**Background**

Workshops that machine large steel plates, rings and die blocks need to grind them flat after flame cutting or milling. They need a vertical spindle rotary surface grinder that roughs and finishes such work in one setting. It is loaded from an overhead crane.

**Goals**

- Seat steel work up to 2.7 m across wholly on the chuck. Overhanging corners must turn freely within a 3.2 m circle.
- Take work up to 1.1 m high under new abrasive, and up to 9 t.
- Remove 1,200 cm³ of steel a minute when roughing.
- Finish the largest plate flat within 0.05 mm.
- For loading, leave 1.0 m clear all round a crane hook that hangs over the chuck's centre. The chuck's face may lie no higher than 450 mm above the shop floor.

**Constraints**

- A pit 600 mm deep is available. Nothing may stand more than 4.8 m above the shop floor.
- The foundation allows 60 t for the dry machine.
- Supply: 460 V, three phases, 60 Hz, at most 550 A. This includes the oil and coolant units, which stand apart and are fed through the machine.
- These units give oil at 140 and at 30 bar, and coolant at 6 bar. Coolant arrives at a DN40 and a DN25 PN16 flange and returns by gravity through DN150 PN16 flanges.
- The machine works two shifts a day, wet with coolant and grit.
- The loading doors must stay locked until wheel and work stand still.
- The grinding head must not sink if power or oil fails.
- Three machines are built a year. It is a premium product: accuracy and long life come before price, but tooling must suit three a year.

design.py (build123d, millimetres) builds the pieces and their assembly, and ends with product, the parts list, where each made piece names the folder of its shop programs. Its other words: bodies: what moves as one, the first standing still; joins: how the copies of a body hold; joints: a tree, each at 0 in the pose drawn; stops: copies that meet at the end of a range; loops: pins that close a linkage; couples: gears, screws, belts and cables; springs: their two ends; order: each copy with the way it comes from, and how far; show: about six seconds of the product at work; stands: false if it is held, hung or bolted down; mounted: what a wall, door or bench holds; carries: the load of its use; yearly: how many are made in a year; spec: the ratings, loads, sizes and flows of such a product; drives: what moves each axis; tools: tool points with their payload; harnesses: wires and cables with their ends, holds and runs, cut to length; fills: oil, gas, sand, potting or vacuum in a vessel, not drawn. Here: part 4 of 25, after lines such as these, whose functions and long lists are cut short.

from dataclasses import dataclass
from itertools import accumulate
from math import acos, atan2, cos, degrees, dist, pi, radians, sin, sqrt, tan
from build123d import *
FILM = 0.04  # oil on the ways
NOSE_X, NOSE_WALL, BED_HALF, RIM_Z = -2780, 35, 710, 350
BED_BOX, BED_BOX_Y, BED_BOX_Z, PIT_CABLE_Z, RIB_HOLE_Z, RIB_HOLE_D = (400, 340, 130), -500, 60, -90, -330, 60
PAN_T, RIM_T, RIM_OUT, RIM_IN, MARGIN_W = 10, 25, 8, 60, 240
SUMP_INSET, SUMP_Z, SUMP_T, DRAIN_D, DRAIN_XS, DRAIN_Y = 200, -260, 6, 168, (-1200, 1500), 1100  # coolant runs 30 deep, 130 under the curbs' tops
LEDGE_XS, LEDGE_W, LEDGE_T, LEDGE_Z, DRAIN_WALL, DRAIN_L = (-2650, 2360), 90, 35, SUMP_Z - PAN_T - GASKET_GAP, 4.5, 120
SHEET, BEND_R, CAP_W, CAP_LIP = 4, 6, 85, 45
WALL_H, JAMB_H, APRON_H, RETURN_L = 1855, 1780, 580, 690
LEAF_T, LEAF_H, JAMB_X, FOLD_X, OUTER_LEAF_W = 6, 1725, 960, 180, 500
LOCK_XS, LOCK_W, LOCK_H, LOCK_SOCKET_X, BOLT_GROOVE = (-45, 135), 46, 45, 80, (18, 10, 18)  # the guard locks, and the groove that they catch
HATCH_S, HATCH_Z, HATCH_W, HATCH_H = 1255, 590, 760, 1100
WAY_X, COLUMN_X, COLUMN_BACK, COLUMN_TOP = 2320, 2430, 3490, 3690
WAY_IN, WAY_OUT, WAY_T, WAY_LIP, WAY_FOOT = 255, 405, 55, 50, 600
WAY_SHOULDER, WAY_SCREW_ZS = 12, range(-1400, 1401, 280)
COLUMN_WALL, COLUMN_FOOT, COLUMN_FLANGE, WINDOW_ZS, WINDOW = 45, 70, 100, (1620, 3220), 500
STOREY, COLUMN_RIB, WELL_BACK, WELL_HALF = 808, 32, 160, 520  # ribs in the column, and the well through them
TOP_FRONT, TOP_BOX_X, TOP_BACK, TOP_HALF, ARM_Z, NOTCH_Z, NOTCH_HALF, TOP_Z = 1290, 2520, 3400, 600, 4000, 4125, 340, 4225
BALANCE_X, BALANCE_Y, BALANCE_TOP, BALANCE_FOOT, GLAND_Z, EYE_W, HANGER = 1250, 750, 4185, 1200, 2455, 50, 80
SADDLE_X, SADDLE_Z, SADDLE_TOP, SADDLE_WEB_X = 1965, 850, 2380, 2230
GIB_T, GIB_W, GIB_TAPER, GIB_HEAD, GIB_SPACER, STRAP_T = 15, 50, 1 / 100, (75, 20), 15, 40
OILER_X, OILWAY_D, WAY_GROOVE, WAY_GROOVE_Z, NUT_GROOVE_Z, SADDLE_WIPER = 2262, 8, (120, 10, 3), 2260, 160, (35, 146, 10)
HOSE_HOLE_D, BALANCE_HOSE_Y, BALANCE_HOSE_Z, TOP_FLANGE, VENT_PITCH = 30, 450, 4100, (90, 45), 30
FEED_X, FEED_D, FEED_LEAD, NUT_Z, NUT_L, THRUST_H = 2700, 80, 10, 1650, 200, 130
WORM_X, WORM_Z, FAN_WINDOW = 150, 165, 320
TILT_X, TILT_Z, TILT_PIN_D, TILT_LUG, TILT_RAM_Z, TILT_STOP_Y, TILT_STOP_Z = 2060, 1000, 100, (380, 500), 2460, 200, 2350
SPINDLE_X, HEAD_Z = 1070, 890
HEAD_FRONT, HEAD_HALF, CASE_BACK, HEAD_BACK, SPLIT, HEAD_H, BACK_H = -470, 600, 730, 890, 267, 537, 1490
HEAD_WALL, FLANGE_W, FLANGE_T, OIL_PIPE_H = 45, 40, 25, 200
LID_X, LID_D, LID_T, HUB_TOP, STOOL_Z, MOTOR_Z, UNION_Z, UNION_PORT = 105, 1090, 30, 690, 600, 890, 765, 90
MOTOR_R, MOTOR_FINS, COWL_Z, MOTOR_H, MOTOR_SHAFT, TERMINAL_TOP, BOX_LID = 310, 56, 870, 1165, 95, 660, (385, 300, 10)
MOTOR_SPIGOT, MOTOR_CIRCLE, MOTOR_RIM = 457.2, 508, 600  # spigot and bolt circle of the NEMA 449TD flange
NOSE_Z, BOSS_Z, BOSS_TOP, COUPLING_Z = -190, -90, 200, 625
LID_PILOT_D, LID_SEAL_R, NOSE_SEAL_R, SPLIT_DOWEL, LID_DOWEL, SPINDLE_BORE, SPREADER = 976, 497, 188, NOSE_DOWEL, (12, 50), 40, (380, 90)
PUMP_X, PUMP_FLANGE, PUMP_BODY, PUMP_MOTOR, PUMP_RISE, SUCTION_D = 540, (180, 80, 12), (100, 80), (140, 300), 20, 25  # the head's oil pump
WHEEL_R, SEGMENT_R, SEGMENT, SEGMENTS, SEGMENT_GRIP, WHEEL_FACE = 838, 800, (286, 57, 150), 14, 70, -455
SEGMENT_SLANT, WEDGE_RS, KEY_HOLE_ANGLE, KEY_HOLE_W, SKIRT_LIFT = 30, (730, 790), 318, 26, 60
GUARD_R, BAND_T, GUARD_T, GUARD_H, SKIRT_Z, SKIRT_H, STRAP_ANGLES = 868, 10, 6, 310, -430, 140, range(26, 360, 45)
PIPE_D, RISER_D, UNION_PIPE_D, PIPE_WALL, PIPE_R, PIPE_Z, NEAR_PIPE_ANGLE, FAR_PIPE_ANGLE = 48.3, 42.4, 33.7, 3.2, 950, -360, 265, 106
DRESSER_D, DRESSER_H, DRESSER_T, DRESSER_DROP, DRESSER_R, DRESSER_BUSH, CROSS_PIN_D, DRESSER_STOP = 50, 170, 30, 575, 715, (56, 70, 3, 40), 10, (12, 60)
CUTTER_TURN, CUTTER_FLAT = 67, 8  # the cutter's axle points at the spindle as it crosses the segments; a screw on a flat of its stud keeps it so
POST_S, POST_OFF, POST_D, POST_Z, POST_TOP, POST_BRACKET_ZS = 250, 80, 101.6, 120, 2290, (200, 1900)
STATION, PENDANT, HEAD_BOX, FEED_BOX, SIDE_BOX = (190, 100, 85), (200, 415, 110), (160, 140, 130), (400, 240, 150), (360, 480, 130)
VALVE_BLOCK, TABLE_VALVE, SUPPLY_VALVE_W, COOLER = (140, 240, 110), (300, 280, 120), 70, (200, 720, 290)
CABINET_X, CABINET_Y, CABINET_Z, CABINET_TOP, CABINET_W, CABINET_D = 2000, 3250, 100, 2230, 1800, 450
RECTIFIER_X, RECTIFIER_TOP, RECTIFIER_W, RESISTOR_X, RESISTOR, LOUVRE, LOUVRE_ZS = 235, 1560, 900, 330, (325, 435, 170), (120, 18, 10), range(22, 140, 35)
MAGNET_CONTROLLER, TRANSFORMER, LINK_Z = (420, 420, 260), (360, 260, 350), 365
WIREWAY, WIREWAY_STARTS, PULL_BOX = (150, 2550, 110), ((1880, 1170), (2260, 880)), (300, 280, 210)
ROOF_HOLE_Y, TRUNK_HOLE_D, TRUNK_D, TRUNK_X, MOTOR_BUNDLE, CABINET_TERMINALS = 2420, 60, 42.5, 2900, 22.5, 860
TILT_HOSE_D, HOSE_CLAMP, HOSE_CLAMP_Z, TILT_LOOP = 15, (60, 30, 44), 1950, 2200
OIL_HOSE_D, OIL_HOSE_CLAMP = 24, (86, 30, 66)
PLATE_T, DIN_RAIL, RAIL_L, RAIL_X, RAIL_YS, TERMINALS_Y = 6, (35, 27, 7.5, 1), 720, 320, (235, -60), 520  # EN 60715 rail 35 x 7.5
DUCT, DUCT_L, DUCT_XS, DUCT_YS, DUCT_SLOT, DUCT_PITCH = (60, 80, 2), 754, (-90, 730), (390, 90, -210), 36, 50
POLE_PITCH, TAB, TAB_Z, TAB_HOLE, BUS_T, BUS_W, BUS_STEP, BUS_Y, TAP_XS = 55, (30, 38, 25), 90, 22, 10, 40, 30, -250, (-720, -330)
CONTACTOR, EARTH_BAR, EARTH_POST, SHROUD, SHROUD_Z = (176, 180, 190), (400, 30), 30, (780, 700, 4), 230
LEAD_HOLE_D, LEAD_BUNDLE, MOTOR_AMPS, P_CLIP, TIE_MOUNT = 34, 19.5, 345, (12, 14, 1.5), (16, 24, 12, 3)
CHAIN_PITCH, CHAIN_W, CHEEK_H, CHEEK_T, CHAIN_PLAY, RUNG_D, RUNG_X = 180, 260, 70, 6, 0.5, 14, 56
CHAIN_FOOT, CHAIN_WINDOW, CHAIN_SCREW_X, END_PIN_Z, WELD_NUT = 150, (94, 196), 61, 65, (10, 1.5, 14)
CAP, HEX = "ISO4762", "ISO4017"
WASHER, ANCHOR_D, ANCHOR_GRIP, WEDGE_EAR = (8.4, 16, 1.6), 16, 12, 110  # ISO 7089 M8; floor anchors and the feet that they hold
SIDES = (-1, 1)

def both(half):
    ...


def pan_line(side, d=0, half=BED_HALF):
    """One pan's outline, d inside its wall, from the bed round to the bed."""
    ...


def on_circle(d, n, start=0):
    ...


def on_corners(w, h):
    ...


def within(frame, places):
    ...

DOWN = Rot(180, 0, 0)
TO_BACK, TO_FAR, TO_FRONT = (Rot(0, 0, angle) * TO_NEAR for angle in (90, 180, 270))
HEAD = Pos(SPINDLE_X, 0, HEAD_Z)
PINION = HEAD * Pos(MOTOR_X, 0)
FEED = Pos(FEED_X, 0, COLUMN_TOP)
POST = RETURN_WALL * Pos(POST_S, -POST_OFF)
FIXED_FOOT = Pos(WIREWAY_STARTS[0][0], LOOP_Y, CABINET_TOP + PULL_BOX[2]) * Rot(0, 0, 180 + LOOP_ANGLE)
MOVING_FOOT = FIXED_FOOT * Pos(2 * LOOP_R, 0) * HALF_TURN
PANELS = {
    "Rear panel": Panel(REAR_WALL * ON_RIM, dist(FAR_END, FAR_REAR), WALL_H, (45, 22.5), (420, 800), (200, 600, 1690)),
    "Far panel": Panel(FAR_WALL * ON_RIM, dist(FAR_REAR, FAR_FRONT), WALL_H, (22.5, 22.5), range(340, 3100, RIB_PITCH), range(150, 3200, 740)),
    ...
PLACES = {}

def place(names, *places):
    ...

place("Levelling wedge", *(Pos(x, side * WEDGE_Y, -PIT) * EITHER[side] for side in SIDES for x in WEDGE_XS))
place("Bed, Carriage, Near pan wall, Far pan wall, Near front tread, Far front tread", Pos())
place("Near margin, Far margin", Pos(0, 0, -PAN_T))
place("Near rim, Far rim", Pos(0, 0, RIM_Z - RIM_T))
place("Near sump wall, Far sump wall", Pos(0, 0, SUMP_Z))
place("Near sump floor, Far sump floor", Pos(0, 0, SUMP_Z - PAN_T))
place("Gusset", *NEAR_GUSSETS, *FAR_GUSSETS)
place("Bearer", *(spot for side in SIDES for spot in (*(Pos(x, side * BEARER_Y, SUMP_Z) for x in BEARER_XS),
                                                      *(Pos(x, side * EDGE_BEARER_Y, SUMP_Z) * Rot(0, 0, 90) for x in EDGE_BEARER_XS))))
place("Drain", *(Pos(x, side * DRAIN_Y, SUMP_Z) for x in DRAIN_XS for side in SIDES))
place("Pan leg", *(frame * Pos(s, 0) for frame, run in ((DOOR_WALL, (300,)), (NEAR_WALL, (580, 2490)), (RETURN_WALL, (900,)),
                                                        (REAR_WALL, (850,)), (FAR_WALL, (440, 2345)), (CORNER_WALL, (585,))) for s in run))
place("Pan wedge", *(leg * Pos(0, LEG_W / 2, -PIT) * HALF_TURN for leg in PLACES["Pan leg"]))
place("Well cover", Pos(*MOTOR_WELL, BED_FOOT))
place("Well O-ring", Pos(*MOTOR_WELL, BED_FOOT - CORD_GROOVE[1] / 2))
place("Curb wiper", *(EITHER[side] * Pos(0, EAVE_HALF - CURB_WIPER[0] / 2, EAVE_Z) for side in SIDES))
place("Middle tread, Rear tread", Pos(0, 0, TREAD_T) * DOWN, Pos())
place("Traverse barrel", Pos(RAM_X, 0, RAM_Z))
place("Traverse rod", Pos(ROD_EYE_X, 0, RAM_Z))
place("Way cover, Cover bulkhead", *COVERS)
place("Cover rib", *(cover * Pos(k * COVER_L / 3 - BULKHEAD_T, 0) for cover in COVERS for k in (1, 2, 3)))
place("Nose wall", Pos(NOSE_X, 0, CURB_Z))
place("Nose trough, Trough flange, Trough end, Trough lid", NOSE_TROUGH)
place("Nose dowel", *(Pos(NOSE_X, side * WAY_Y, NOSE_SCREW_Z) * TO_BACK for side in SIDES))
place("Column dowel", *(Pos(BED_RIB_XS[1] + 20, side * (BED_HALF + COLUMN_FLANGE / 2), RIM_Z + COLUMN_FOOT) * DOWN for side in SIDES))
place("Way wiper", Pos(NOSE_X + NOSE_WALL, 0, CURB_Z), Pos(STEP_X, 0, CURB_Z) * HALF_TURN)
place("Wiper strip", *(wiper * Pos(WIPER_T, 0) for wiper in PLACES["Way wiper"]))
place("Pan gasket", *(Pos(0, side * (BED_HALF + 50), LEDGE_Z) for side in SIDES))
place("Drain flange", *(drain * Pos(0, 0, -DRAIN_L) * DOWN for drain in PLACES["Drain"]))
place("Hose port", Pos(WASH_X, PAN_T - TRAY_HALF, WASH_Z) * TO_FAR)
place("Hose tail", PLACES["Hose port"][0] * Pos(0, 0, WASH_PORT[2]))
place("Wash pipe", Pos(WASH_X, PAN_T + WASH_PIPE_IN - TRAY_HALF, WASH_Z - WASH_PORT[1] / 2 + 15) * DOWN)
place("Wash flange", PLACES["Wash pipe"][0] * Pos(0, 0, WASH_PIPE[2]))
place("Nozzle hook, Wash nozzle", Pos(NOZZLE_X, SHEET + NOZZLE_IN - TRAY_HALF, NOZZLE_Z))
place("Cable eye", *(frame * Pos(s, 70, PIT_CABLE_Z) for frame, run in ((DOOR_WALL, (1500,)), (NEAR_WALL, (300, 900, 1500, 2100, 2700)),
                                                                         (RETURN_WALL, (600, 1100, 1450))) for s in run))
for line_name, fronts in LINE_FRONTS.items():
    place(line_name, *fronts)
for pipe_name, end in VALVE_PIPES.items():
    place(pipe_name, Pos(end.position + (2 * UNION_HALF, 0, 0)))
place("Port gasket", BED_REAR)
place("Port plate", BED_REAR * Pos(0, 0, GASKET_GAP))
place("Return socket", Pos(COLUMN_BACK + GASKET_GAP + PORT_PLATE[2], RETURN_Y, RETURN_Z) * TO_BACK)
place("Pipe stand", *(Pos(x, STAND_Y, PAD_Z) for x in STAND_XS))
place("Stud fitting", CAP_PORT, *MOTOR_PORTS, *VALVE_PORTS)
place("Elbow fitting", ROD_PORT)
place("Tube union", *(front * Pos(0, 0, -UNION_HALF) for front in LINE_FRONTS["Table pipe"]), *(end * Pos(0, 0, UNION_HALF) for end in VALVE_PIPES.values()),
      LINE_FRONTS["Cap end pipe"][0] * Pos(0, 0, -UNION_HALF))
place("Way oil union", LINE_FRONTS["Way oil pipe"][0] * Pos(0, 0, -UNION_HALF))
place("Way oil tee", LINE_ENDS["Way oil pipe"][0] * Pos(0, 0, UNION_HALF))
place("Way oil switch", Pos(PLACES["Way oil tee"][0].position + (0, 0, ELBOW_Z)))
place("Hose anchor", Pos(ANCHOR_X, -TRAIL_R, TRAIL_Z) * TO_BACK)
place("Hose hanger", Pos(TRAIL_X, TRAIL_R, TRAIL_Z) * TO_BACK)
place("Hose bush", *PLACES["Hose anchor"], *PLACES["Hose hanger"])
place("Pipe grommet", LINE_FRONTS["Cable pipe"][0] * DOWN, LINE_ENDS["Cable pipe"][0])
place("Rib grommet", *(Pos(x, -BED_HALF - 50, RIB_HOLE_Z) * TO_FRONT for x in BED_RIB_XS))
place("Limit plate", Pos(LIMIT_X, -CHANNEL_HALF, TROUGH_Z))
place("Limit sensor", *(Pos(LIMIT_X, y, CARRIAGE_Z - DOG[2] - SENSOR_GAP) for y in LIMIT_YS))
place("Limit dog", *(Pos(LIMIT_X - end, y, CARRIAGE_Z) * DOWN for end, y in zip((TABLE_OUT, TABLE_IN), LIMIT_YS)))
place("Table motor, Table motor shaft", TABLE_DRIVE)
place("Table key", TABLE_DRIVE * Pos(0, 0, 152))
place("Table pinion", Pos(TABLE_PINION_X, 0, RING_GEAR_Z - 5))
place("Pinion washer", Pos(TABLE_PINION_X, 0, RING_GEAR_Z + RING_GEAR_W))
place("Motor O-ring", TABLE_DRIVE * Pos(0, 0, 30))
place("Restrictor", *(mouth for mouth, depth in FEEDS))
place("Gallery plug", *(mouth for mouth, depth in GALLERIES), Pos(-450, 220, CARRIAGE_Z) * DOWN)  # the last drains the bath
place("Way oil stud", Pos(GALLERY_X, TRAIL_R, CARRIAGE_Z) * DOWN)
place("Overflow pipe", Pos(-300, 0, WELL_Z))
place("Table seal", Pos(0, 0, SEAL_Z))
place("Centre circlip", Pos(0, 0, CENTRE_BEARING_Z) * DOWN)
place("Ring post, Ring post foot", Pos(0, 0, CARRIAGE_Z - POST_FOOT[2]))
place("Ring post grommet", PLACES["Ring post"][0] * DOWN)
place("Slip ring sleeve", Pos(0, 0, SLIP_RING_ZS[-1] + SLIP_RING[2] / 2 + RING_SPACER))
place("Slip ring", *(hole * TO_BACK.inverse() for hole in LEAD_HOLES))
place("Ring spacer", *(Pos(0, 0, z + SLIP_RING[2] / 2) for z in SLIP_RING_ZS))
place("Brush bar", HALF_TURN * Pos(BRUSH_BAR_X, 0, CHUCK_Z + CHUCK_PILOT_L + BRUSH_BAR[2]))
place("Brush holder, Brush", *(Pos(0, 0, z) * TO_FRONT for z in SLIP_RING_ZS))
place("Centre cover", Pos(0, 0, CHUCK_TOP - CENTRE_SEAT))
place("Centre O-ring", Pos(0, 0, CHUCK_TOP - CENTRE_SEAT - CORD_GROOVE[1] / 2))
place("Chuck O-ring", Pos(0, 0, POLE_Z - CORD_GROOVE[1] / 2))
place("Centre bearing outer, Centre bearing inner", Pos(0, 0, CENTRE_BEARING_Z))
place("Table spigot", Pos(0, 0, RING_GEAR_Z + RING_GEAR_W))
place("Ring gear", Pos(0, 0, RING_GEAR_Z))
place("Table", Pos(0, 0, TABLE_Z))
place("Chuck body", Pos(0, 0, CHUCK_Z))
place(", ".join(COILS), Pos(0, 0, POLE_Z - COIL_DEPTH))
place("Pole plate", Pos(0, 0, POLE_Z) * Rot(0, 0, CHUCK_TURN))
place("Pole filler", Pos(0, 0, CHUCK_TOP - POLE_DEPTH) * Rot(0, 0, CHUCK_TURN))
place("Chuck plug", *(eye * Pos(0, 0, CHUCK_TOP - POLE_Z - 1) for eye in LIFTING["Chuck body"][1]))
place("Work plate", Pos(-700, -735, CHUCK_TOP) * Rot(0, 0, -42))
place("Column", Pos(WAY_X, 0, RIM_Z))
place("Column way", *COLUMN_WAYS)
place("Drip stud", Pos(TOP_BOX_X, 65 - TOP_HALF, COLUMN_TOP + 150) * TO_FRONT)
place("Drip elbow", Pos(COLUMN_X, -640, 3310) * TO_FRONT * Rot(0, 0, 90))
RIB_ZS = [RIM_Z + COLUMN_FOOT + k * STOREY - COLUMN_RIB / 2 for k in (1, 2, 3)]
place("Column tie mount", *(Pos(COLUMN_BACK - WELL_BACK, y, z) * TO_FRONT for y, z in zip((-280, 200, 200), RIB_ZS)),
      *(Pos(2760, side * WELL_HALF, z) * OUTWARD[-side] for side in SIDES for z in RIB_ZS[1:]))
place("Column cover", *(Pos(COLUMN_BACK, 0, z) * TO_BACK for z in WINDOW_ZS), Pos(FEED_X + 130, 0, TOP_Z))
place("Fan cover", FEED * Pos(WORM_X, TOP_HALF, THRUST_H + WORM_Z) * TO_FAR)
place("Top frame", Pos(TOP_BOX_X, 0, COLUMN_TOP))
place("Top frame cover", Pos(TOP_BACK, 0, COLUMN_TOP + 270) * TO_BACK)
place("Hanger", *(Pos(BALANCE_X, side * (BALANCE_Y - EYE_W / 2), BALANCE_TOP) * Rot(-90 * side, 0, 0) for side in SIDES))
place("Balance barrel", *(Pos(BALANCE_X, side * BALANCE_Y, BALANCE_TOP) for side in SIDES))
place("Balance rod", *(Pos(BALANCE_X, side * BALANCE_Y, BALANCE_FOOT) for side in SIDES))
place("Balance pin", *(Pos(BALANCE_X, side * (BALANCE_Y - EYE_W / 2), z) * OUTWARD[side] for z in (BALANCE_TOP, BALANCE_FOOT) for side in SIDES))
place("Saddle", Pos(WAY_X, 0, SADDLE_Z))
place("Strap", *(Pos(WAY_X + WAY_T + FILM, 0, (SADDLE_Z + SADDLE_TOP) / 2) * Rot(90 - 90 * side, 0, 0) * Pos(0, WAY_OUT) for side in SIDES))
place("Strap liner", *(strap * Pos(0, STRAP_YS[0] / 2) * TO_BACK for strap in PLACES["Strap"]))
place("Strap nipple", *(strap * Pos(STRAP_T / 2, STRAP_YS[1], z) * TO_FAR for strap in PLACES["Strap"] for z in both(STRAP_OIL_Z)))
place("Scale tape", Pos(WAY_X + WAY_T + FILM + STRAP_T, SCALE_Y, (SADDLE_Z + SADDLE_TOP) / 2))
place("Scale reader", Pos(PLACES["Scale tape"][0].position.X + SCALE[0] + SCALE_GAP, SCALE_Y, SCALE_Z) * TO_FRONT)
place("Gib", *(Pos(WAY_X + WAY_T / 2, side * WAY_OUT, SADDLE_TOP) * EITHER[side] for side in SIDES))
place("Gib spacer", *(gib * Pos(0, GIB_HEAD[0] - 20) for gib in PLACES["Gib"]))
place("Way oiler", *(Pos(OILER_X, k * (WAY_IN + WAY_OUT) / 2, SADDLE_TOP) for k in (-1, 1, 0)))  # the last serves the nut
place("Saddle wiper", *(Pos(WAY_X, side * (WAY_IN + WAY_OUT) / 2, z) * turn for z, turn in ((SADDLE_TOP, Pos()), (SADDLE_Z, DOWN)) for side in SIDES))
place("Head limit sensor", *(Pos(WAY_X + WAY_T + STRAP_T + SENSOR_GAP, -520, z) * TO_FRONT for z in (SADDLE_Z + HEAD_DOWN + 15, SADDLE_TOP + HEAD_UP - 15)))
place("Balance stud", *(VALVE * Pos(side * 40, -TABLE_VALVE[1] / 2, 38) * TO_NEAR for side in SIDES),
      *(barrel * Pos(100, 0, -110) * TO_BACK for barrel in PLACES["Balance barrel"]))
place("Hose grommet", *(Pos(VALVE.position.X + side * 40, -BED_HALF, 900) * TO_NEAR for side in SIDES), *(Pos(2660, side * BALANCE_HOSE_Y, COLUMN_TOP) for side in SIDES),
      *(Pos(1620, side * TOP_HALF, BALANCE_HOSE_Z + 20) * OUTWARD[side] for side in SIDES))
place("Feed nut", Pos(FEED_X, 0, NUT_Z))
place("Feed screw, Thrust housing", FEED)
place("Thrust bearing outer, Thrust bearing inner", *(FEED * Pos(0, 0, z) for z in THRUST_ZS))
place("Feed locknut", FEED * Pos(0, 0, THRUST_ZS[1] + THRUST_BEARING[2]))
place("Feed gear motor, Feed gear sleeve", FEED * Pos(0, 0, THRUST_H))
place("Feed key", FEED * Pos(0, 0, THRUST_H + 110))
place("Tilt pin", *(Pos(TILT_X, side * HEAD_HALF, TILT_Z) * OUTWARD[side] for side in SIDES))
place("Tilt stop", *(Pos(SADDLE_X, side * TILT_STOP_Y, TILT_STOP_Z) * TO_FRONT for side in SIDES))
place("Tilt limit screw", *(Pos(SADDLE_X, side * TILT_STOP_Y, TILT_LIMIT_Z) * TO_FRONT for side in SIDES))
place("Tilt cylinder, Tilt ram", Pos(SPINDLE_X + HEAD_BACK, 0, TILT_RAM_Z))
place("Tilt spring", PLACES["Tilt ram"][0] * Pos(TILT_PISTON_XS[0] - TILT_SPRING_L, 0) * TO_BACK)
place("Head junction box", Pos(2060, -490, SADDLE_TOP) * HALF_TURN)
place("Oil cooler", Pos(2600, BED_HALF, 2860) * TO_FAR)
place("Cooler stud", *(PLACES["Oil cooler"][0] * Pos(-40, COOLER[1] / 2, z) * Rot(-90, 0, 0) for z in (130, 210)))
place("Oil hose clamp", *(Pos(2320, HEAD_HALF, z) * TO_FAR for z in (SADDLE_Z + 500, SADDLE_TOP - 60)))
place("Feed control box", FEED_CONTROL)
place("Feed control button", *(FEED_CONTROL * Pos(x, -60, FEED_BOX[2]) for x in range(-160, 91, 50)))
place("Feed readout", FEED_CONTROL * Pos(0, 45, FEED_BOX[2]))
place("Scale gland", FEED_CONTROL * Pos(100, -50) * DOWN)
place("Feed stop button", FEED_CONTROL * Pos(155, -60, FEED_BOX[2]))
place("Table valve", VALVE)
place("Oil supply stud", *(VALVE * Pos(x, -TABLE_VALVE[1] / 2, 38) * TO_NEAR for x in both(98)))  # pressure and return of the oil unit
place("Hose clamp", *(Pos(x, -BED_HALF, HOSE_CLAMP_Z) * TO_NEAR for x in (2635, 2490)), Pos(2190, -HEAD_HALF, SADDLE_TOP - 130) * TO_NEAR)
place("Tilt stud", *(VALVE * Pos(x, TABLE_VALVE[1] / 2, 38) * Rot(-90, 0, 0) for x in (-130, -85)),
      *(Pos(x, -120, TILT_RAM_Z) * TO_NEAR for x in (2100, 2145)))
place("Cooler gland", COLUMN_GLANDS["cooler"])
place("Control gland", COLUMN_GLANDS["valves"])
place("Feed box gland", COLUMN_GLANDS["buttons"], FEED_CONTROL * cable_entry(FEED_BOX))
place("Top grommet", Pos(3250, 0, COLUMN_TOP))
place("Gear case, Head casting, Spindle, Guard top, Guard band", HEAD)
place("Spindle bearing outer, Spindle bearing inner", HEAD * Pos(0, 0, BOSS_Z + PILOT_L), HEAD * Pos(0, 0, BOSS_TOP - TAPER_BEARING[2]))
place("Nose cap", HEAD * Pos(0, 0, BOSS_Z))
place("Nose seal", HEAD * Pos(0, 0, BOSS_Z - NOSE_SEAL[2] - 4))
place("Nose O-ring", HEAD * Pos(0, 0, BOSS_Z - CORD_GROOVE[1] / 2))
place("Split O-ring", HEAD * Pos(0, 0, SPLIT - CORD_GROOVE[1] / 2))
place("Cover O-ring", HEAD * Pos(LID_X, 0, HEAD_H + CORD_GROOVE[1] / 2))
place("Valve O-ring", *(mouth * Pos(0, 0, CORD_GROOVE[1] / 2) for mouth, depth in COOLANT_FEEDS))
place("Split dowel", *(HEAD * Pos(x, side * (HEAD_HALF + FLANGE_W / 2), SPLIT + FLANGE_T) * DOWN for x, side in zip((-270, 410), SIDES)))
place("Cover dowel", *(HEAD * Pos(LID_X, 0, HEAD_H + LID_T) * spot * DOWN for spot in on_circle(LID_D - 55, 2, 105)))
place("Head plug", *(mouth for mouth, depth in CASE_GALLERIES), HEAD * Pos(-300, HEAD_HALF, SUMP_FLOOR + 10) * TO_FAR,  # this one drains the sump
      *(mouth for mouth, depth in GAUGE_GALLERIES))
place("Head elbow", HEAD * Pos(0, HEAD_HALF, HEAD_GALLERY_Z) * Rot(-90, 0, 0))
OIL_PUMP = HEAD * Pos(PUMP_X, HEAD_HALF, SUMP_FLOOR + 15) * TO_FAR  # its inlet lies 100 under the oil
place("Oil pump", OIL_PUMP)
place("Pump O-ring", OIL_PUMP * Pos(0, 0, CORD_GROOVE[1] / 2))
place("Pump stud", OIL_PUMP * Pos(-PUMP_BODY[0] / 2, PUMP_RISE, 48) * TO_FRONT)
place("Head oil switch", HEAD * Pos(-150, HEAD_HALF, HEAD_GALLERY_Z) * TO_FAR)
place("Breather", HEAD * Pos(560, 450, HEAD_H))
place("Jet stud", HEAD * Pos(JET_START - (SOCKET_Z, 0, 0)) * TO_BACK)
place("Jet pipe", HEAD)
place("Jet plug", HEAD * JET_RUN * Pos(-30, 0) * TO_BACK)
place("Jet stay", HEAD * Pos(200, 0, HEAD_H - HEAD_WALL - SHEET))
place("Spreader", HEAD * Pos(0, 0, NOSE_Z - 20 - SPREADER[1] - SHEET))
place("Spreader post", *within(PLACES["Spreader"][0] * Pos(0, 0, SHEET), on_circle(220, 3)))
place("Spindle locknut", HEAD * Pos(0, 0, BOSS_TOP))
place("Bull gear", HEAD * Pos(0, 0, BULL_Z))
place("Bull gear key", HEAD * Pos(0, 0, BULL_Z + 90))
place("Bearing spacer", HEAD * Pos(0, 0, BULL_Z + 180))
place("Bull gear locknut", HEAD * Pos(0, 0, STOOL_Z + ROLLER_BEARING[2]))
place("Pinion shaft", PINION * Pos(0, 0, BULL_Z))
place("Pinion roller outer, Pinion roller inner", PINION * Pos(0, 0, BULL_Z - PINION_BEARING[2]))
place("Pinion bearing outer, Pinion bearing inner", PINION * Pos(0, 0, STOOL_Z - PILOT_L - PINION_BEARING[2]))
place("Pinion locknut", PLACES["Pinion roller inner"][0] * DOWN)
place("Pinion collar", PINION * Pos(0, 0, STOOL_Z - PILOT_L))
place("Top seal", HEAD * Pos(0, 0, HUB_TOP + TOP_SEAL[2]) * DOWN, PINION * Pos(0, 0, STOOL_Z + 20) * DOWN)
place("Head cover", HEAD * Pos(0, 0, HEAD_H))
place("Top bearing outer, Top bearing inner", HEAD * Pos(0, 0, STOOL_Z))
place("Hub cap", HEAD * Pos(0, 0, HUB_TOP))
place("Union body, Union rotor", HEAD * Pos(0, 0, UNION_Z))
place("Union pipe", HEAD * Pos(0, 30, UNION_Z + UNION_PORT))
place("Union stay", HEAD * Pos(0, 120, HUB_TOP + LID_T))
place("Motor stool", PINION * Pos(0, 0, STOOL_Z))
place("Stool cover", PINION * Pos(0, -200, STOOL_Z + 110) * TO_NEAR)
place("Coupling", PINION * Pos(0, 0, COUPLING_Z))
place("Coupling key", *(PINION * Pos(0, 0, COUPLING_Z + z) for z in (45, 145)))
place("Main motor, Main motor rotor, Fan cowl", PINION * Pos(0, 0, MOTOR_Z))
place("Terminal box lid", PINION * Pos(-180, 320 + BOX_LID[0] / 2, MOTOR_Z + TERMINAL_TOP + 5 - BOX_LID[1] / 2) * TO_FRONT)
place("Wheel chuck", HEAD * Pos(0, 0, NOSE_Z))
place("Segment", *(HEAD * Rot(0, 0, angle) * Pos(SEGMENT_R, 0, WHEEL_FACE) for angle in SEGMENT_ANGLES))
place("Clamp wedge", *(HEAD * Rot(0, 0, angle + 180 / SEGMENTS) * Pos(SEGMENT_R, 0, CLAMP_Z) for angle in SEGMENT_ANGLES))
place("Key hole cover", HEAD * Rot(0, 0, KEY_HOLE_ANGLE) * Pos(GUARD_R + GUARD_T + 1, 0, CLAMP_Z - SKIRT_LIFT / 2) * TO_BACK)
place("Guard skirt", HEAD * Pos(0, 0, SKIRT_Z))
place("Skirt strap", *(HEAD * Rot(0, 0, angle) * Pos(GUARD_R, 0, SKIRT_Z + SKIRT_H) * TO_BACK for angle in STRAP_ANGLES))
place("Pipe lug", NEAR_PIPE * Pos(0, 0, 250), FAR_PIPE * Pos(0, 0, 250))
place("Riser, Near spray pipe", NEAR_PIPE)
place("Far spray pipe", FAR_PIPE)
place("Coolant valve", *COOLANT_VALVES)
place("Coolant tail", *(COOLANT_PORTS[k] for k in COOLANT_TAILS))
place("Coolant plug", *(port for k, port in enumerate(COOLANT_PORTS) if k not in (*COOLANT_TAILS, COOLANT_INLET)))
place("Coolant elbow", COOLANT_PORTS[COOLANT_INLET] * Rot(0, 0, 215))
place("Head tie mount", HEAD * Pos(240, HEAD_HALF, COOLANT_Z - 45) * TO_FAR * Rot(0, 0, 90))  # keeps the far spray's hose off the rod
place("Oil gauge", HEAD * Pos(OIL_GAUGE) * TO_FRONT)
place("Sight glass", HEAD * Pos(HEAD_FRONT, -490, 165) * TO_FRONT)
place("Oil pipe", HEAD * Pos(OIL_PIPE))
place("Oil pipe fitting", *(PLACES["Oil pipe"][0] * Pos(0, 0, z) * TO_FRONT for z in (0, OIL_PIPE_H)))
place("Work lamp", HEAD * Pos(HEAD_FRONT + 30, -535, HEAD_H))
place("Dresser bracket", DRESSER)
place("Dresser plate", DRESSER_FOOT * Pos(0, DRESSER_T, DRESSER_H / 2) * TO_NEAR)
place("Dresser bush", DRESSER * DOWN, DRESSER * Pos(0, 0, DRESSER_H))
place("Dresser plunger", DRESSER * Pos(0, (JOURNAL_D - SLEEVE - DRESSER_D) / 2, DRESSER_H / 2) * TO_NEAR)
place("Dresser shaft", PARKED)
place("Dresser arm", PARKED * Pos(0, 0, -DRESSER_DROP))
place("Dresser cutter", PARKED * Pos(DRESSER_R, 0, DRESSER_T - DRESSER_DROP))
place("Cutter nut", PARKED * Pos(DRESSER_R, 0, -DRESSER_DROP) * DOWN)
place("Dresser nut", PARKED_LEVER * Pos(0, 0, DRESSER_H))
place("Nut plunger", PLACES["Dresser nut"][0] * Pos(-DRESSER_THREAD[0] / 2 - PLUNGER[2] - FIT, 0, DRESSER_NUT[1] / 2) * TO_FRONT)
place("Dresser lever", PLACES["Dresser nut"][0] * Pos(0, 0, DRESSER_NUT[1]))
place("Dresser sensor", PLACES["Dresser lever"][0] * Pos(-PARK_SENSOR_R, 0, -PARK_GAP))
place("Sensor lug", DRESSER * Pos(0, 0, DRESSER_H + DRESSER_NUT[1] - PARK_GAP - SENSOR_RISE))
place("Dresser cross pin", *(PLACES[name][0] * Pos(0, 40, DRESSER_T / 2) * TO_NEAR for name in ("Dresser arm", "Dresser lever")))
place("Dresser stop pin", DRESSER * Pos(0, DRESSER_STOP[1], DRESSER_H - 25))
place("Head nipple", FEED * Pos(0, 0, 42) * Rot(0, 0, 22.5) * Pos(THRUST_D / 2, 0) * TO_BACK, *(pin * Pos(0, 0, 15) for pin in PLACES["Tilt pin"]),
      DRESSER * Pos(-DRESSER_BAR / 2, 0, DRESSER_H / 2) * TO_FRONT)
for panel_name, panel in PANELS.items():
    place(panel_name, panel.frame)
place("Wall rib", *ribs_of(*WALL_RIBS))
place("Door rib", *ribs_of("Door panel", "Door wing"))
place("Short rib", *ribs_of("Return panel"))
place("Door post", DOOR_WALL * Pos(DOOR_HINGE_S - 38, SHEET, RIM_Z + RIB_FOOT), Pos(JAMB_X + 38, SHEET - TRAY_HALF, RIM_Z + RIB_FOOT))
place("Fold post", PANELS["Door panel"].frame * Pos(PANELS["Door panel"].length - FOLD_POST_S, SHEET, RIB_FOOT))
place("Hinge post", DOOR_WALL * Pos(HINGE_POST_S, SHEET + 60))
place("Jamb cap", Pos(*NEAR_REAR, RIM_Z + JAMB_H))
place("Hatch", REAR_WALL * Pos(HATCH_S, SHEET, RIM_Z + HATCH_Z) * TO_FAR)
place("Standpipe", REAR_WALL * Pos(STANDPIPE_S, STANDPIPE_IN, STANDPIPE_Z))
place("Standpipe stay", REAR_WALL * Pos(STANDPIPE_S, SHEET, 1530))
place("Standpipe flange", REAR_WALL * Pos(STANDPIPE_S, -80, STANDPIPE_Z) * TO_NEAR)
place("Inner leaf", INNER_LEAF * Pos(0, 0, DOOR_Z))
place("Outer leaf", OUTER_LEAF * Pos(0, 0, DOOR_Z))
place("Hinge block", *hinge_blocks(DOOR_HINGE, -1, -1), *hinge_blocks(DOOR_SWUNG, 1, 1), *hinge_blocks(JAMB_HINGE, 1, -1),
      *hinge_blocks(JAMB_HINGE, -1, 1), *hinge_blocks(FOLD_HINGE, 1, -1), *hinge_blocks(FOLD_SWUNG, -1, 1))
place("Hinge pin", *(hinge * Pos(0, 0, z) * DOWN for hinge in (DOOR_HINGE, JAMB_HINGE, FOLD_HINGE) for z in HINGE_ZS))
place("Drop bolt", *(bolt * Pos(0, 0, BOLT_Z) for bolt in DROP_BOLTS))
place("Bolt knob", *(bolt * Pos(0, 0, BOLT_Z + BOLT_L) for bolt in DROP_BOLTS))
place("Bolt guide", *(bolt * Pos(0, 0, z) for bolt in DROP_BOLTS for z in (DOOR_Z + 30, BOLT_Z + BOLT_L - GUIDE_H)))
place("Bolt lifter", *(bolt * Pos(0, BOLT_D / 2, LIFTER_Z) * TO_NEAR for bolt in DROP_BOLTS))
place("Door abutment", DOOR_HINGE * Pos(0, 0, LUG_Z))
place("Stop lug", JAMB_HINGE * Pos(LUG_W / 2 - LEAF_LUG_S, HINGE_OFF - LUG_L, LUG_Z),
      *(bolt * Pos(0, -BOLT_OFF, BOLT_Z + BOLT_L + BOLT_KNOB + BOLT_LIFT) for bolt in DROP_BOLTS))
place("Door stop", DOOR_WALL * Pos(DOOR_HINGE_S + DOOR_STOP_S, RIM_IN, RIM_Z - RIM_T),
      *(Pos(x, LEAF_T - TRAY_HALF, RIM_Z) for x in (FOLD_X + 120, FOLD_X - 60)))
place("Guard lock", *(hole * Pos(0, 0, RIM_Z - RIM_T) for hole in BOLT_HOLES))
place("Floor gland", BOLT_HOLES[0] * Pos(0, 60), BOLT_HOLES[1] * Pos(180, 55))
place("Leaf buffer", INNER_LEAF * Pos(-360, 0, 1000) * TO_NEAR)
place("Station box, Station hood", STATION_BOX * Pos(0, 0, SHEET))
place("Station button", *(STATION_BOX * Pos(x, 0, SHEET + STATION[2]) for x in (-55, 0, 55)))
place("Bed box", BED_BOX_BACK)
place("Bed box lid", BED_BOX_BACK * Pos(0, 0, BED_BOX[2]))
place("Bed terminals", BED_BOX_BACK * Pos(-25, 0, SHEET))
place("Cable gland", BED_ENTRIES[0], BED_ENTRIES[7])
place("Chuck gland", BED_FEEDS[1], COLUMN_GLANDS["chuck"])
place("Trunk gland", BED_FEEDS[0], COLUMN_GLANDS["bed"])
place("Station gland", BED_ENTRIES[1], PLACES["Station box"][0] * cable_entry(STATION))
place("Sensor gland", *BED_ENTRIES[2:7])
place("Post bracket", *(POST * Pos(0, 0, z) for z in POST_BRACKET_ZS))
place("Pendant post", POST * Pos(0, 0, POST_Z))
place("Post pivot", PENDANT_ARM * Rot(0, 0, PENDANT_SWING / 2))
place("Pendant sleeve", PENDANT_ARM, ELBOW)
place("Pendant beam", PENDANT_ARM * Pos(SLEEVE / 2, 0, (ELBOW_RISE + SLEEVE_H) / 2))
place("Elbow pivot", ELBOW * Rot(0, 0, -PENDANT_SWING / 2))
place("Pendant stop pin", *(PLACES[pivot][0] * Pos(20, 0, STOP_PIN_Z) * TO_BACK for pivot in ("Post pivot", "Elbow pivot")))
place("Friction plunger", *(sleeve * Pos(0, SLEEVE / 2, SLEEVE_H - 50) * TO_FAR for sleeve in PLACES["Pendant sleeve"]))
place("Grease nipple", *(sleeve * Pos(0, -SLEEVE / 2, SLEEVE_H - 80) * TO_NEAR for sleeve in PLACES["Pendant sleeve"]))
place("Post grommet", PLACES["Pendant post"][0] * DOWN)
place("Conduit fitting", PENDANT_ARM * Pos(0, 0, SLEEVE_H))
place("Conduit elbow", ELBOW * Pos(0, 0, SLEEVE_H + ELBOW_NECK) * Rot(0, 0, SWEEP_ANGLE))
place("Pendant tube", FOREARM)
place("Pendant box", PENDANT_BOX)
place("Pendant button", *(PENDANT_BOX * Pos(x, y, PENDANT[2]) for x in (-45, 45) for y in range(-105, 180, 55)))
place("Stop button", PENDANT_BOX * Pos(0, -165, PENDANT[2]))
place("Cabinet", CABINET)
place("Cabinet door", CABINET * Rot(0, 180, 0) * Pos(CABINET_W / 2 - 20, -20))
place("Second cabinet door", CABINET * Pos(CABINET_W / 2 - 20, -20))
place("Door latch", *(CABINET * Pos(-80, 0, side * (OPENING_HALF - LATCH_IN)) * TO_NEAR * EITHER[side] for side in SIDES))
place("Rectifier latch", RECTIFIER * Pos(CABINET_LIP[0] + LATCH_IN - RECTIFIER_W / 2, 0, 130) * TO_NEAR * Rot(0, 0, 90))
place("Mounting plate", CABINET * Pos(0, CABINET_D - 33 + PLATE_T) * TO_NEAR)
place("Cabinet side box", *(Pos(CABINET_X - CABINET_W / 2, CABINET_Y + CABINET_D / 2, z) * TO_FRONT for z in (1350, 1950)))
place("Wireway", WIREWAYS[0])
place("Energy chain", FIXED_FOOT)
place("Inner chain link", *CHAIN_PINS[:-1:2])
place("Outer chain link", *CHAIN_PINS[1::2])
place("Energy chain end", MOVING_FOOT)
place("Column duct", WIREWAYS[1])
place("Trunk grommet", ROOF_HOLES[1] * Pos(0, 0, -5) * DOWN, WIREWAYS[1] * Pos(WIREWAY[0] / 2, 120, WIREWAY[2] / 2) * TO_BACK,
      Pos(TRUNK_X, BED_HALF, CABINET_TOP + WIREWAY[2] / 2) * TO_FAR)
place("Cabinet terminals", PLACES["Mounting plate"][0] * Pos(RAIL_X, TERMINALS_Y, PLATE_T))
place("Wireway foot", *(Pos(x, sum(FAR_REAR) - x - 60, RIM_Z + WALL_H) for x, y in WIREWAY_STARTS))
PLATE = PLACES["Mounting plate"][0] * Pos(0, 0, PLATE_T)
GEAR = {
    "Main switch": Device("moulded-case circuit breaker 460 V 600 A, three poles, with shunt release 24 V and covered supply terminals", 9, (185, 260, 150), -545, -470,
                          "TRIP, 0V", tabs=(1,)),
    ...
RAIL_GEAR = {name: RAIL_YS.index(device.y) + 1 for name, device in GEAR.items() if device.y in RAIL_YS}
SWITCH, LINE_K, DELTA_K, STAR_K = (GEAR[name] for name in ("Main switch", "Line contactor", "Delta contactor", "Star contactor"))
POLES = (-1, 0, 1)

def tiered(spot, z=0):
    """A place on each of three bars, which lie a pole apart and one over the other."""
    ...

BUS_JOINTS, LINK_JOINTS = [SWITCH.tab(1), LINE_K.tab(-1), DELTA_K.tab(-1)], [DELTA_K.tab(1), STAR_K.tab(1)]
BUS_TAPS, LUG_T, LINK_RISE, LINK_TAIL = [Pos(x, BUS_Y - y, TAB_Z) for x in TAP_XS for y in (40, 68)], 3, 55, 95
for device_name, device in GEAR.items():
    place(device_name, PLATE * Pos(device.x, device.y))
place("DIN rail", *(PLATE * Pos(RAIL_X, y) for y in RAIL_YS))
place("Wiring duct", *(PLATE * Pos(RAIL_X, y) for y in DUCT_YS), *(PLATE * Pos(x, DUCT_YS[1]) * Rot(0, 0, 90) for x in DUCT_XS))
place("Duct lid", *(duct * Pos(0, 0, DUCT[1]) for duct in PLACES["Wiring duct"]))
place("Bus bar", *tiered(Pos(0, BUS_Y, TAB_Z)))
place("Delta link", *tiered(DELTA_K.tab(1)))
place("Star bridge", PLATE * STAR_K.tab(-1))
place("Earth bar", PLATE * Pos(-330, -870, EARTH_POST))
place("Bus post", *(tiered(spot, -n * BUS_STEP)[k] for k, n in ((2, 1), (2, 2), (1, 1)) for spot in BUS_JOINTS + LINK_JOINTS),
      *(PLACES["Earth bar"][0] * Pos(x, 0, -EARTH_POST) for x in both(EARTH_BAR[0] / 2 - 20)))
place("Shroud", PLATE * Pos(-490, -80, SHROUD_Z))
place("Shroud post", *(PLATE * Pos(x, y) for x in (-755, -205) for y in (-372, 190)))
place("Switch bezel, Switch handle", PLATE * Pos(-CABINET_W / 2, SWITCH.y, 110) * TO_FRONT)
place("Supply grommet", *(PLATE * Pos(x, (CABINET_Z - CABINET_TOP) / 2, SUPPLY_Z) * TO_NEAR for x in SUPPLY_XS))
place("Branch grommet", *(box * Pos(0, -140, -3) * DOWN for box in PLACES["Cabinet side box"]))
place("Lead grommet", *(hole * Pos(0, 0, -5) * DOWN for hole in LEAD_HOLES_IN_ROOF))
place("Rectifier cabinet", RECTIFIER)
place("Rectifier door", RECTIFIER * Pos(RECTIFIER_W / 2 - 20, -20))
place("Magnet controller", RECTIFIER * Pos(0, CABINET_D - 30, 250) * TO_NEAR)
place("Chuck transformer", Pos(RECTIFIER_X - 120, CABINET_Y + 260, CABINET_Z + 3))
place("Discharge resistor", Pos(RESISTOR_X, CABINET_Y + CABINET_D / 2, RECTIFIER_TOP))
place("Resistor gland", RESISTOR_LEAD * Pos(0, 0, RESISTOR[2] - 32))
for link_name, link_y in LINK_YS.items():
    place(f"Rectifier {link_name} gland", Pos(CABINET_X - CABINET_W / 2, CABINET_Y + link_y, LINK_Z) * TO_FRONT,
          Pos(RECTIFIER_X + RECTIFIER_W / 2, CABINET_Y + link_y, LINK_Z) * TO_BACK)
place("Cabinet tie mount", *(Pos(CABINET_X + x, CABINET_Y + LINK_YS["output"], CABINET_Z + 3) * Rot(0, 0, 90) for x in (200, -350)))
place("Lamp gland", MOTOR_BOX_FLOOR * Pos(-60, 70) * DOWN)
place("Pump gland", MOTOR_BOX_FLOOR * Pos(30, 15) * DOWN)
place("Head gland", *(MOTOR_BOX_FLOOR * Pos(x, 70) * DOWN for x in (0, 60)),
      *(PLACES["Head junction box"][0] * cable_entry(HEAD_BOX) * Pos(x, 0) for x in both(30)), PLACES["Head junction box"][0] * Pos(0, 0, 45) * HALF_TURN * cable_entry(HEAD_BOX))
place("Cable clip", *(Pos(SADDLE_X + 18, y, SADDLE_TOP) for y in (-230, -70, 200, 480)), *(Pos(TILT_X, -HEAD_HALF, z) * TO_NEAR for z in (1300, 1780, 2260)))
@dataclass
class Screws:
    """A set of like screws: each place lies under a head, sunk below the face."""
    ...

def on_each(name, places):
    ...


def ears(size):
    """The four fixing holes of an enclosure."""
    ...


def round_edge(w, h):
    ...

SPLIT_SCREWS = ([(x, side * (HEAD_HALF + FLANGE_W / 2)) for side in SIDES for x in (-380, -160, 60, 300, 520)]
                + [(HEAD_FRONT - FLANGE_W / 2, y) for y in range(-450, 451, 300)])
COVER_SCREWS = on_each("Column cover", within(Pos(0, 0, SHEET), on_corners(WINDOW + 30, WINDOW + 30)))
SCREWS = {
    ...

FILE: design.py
    "Way screw": Screws(CAP, 20, 140, COLUMN_X + COLUMN_WALL - WAY_X - WAY_T,
                        on_each("Column way", [Pos(COLUMN_X + COLUMN_WALL - WAY_X, (WAY_OUT - WAY_LIP - WAY_IN) / 2, z) * TO_BACK for z in WAY_SCREW_ZS])),
    "Column earth screw": Screws(CAP, 8, 16, LUG_T, [Pos(COLUMN_BACK - WELL_BACK - LUG_T, 60, RIB_ZS[1]) * TO_FRONT]),
    "Column cover screw": Screws(HEX, 10, 20, SHEET, COVER_SCREWS[:8]),
    "Roof cover screw": Screws(HEX, 10, 20, SHEET, COVER_SCREWS[8:]),
    "Fan cover screw": Screws(HEX, 10, 20, SHEET, on_each("Fan cover", within(Pos(0, 0, SHEET), on_circle(FAN_WINDOW + 40, 3, 30)))),
    "Top frame screw": Screws(HEX, 30, 90, TOP_FLANGE[1],
                              [Pos(x, side * (TOP_HALF + TOP_FLANGE[0] / 2), COLUMN_TOP + TOP_FLANGE[1]) for side in SIDES for x in range(2600, 3400, 180)]),
    "Top cover screw": Screws(HEX, 10, 20, SHEET, on_each("Top frame cover", within(Pos(0, 0, SHEET), on_corners(930, 390)))),
    "Hanger screw": Screws(CAP, 24, 90, 55, [Pos(TOP_FRONT - 55, side * y, BALANCE_TOP) * TO_FRONT for side in SIDES for y in (290, 420, 550)], sunk=25),
    "Strap screw": Screws(CAP, 24, 180, WAY_X + WAY_T + FILM - SADDLE_WEB_X - 2,
                          [Pos(SADDLE_WEB_X + 2, side * 470, z) * TO_FRONT for side in SIDES for z in range(965, 2300, 260)], sunk=2),
    "Gib screw": Screws(CAP, 12, 55, GIB_SPACER + GIB_HEAD[1], on_each("Gib spacer", [Pos(0, 0, GIB_SPACER + GIB_HEAD[1])])),
    "Saddle wiper screw": Screws(CAP, 6, 20, SADDLE_WIPER[2], on_each("Saddle wiper", [Pos(-20, y, SADDLE_WIPER[2]) for y in both(50)])),
    "Oil hose clamp screw": Screws(CAP, 6, 80, OIL_HOSE_CLAMP[2], on_each("Oil hose clamp", [Pos(x, 0, OIL_HOSE_CLAMP[2]) for x in both(33)])),
    "Jet stay screw": Screws(CAP, 8, 16, SHEET, on_each("Jet stay", [Pos(0, y) * DOWN for y in (-490, -525)])),
    "Spreader screw": Screws(CAP, 10, 110, SPREADER[1] + SHEET, on_each("Spreader post", [Pos(0, 0, -SHEET) * DOWN])),
    "Feed nut screw": Screws(CAP, 16, 55, 30, within(Pos(FEED_X, 0, NUT_Z - 30) * DOWN, on_circle(165, 4, 45))),
    "Thrust housing screw": Screws(CAP, 20, 140, THRUST_H - 22, within(FEED * Pos(0, 0, THRUST_H - 22), on_circle(230, 4)), sunk=22),
    "Feed gear screw": Screws(HEX, 16, 50, 25, within(FEED * Pos(0, 0, THRUST_H + 25), on_circle(240, 4, 45))),
    "Tilt pin screw": Screws(CAP, 12, 35, 15, on_each("Tilt pin", within(Pos(0, 0, 15), on_circle(135, 4, 45)))),
    "Tilt cylinder screw": Screws(CAP, 24, 180, 140, within(Pos(2120, 0, SADDLE_TOP + 140), on_corners(130, 180)), sunk=20),
    "Tilt ram screw": Screws(CAP, 30, 110, 48, [Pos(SPINDLE_X + HEAD_BACK - 48, 0, TILT_RAM_Z) * TO_FRONT], sunk=60),
    "Nose cap screw": Screws(CAP, 16, 40, 13, within(HEAD * Pos(0, 0, BOSS_Z - 13) * DOWN, on_circle(420, 8)), sunk=17),
    "Split screw": Screws(CAP, 20, 50, FLANGE_T - 1, [HEAD * Pos(x, y, SPLIT + FLANGE_T - 1) for x, y in SPLIT_SCREWS], sunk=1),
    "Case back screw": Screws(CAP, 30, 140, 100, [HEAD * Pos(CASE_BACK + 100, y, 130) * TO_BACK for y in range(-300, 301, 200)], sunk=60),
    "Head cover screw": Screws(CAP, 16, 40, 13, within(HEAD * Pos(LID_X, 0, HEAD_H + 13), on_circle(LID_D - 60, 12)[1:]), sunk=17),
    "Hub cap screw": Screws(CAP, 16, 40, 13, within(HEAD * Pos(0, 0, HUB_TOP + 13), on_circle(360, 6)), sunk=17),
    "Union stay screw": Screws(CAP, 10, 55, 40, on_each("Union stay", [Pos(0, y, 40) for y in (25, 100)])),
    "Stool screw": Screws(CAP, 16, 55, 20, within(PINION * Pos(0, 0, STOOL_Z + 20), on_circle(276, 8, 22.5))),
    "Stool cover screw": Screws(CAP, 8, 16, SHEET, on_each("Stool cover", within(Pos(0, 0, SHEET), on_circle(135, 4, 45)))),
    "Motor screw": Screws(HEX, 20, 55, 30, within(PINION * Pos(0, 0, MOTOR_Z - 30) * DOWN, on_circle(MOTOR_CIRCLE, 8, 22.5))),
    "Terminal lid screw": Screws(CAP, 6, 20, BOX_LID[2], on_each("Terminal box lid", within(Pos(0, 0, BOX_LID[2]), on_corners(BOX_LID[0] - 60, BOX_LID[1] - 60)))),
    "Guard screw": Screws(HEX, 16, 35, 10, within(HEAD * Pos(0, 0, -10) * DOWN, on_circle(800, 8, 22.5))),
    "Wheel chuck screw": Screws(CAP, 30, 110, 70, within(HEAD * Pos(0, 0, NOSE_Z - 70) * DOWN, on_circle(450, 12))),
    "Segment screw": Screws(CAP, 20, 80, SEGMENT_R + 16 - WEDGE_RS[1], on_each("Clamp wedge", [Pos(16, 0) * TO_BACK]), sunk=25),
    "Key hole screw": Screws(CAP, 6, 12, GUARD_T, on_each("Key hole cover", [Pos(0, 62, GUARD_T)])),
    "Skirt screw": Screws(HEX, 10, 16, GUARD_T, on_each("Skirt strap", [Pos(0, 220, GUARD_T)])),
    "Pipe lug screw": Screws(HEX, 10, 30, 0, on_each("Pipe lug", [Pos(RISER_D / 2 + 30, 0) * TO_BACK])),
    "Dresser screw": Screws(CAP, 16, 40, 13, on_each("Dresser plate", within(Pos(0, 0, 13), on_corners(90, 225))), sunk=17),
    "Cutter screw": Screws(CAP, 8, 30, 8, on_each("Dresser cutter", [Pos(CUTTER_FLAT + 30, 0, -DRESSER_T / 2) * TO_BACK])),
    "Pump screw": Screws(HEX, 10, 30, PUMP_FLANGE[2], within(OIL_PUMP * Pos(0, 0, PUMP_FLANGE[2]), on_corners(PUMP_FLANGE[0] - 30, 44))),
    "Guard lock screw": Screws(CAP, 10, 55, LOCK_H - 11, on_each("Guard lock", [Pos(x, 0, 11 - LOCK_H) * DOWN for x in (LOCK_XS[0] + 15, LOCK_XS[1] - 15)]), sunk=11),
    "Coolant valve screw": Screws(CAP, 8, 16, SHEET, on_each("Coolant valve", ears(VALVE_BLOCK))),
    "Junction box screw": Screws(CAP, 8, 16, SHEET, on_each("Head junction box", ears(HEAD_BOX))),
    "Hose port screw": Screws(HEX, 12, 25, PAN_T, on_each("Hose port", [Pos(0, side * 50, -PAN_T) * DOWN for side in SIDES])),
    "Column fitting screw": Screws(CAP, 8, 16, SHEET, on_each("Oil cooler", ears(COOLER)) + on_each("Feed control box", ears(FEED_BOX))
                                   + on_each("Table valve", ears(TABLE_VALVE))),
    "Wall screw": Screws(HEX, 12, 25, SHEET, [panel.frame * Pos(s, 35, SHEET) for panel in PANELS.values() for s in panel.screws]),
    "Hatch screw": Screws(HEX, 10, 16, SHEET, on_each("Hatch", within(Pos(0, 0, -SHEET) * DOWN, round_edge(HATCH_W - 40, HATCH_H - 40)))),
    "Station screw": Screws(CAP, 8, 16, 2 * SHEET, on_each("Station box", ears(STATION))),
    "Bed box screw": Screws(CAP, 8, 16, SHEET, on_each("Bed box", ears(BED_BOX))),
    "Bed lid screw": Screws(CAP, 6, 20, 2, on_each("Bed box lid", within(Pos(0, 0, 2), on_corners(BED_BOX[0] - 24, BED_BOX[1] - 24)))),
    "Post screw": Screws(HEX, 16, 35, PAN_T, [POST * Pos(side * 45, POST_OFF + PAN_T, POST_BRACKET_ZS[0]) * TO_FAR for side in SIDES]),
    "Upper post screw": Screws(HEX, 16, 35, SHEET, [POST * Pos(side * 45, POST_OFF + SHEET, POST_BRACKET_ZS[1]) * TO_FAR for side in SIDES]),
    "Mounting plate screw": Screws(HEX, 10, 20, PLATE_T, on_each("Mounting plate", within(Pos(0, 0, PLATE_T), on_corners(1500, 1800)))),
    "Terminal rail screw": Screws(CAP, 6, 20, 7.5, on_each("Cabinet terminals", [Pos(x, 0, 7.5) for x in both(CABINET_TERMINALS / 2 + 8)])),
    "DIN rail screw": Screws(CAP, 6, 12, DIN_RAIL[3], on_each("DIN rail", [Pos(x, 0, DIN_RAIL[3]) for x in (0, *both(RAIL_L / 2 - 10))])),
    "Duct screw": Screws(CAP, 6, 12, DUCT[2], on_each("Wiring duct", [Pos(x, 0, DUCT[2]) for x in both(250)])),
    "Switchgear screw": Screws(CAP, 6, 12, SHEET, [foot for name, device in GEAR.items() if name not in RAIL_GEAR for foot in device.feet()]),
    **{name: Screws(HEX, 10, 30 + k * BUS_STEP, BUS_T + k * BUS_STEP, [tiered(spot, BUS_T)[k] for spot in BUS_JOINTS + LINK_JOINTS])
       for k, name in enumerate(("Short bus screw", "Middle bus screw", "Long bus screw"))},
    "Bridge screw": Screws(HEX, 10, 30, BUS_T, [PLATE * STAR_K.tab(-1, pole) * Pos(0, 0, BUS_T) for pole in POLES]),
    "Motor lug screw": Screws(HEX, 10, 16, LUG_T, [PLATE * LINE_K.tab(1, pole) * Pos(0, 0, LUG_T) for pole in POLES]
                              + on_each("Delta link", [Pos(0, LINK_TAIL, BUS_T + LUG_T)])),
    "Tap screw": Screws(CAP, 8, 16, LUG_T, [spot for tap in BUS_TAPS for spot in tiered(tap, BUS_T + LUG_T)]),
    "Earth bar screw": Screws(HEX, 10, 60, BUS_T + EARTH_POST + PLATE_T, [post * Pos(0, 0, BUS_T + EARTH_POST) for post in PLACES["Bus post"][-2:]]),
    "Earth screw": Screws(HEX, 10, 16, LUG_T, on_each("Earth bar", [Pos(x, 0, BUS_T + LUG_T) for x in range(-130, 131, 65)])),
    "Shroud screw": Screws(CAP, 6, 12, SHROUD[2], on_each("Shroud post", [Pos(0, 0, SHROUD_Z + SHROUD[2])])),
    "Cable clip screw": Screws(CAP, 6, 12, P_CLIP[2], on_each("Cable clip", [Pos(P_CLIP[1], 0, P_CLIP[2])])),
    "Hose clamp screw": Screws(CAP, 6, 55, HOSE_CLAMP[2], on_each("Hose clamp", [Pos(x, 0, HOSE_CLAMP[2]) for x in both(22)])),
    "Side box screw": Screws(CAP, 8, 16, SHEET, on_each("Cabinet side box", ears(SIDE_BOX))),
    "Wireway screw": Screws(HEX, 10, 16, 3, [Pos(x, CABINET_Y + 110, CABINET_TOP - 3) * DOWN for x, y in WIREWAY_STARTS]),
    "Energy chain screw": Screws(HEX, 10, 20, CHEEK_T, [foot * Pos(x, 0, CHEEK_T) for foot in (MOVING_FOOT, FIXED_FOOT) for x in both(CHAIN_SCREW_X)]),
    "Wireway foot screw": Screws(CAP, 10, 40, CABINET_TOP - RIM_Z - WALL_H + SHEET, on_each("Wireway foot", [Pos(0, 0, -SHEET) * DOWN])),
    **{f"{name} tie screw": Screws(CAP, 6, 12, TIE_MOUNT[3], on_each(f"{name} tie mount", [Pos(TIE_MOUNT[0], 0, TIE_MOUNT[3])]))
       for name in ("Column", "Cabinet", "Head")},
    "Magnet controller screw": Screws(CAP, 8, 16, SHEET, on_each("Magnet controller", ears(MAGNET_CONTROLLER))),
    "Transformer screw": Screws(HEX, 10, 20, SHEET, on_each("Chuck transformer", within(Pos(0, 0, SHEET), on_corners(TRANSFORMER[0] - 60, TRANSFORMER[1] - 30)))),
    "Resistor screw": Screws(CAP, 8, 16, 3, on_each("Discharge resistor", within(Pos(0, 0, -3) * DOWN, on_corners(RESISTOR[0] - 28, RESISTOR[1] - 80)))),
}
place("Pipe lug nut", *on_each("Pipe lug", [Pos(40, 0) * TO_BACK]))
place("Earth bar nut", *(screw * Pos(0, 0, -SCREWS["Earth bar screw"].grip) * DOWN for screw in SCREWS["Earth bar screw"].places))
place("Buffer nut", *on_each("Leaf buffer", [Pos(0, 0, -LEAF_T) * DOWN]))
place("Washer", *(screw * Pos(0, 0, -WASHER[2]) for screw in SCREWS["Pipe stand screw"].places))


# ---------------------------------------------------------------- Folded sheet and bent tube

def sump_line(side):
    """Both ends run on along the bed, to which they are screwed on a bed of sealant"""
    line = pan_line(side, SUMP_INSET, BED_HALF + SUMP_T)
    front, rear = ([(x, side * (BED_HALF + SUMP_T))] for x in (NOSE_X, LEDGE_XS[1]))
    return rear + line + front if side > 0 else front + line + rear


def channel_line(half, edge, back):
    return [(half, edge), (half, back), (-half, back), (-half, edge)]
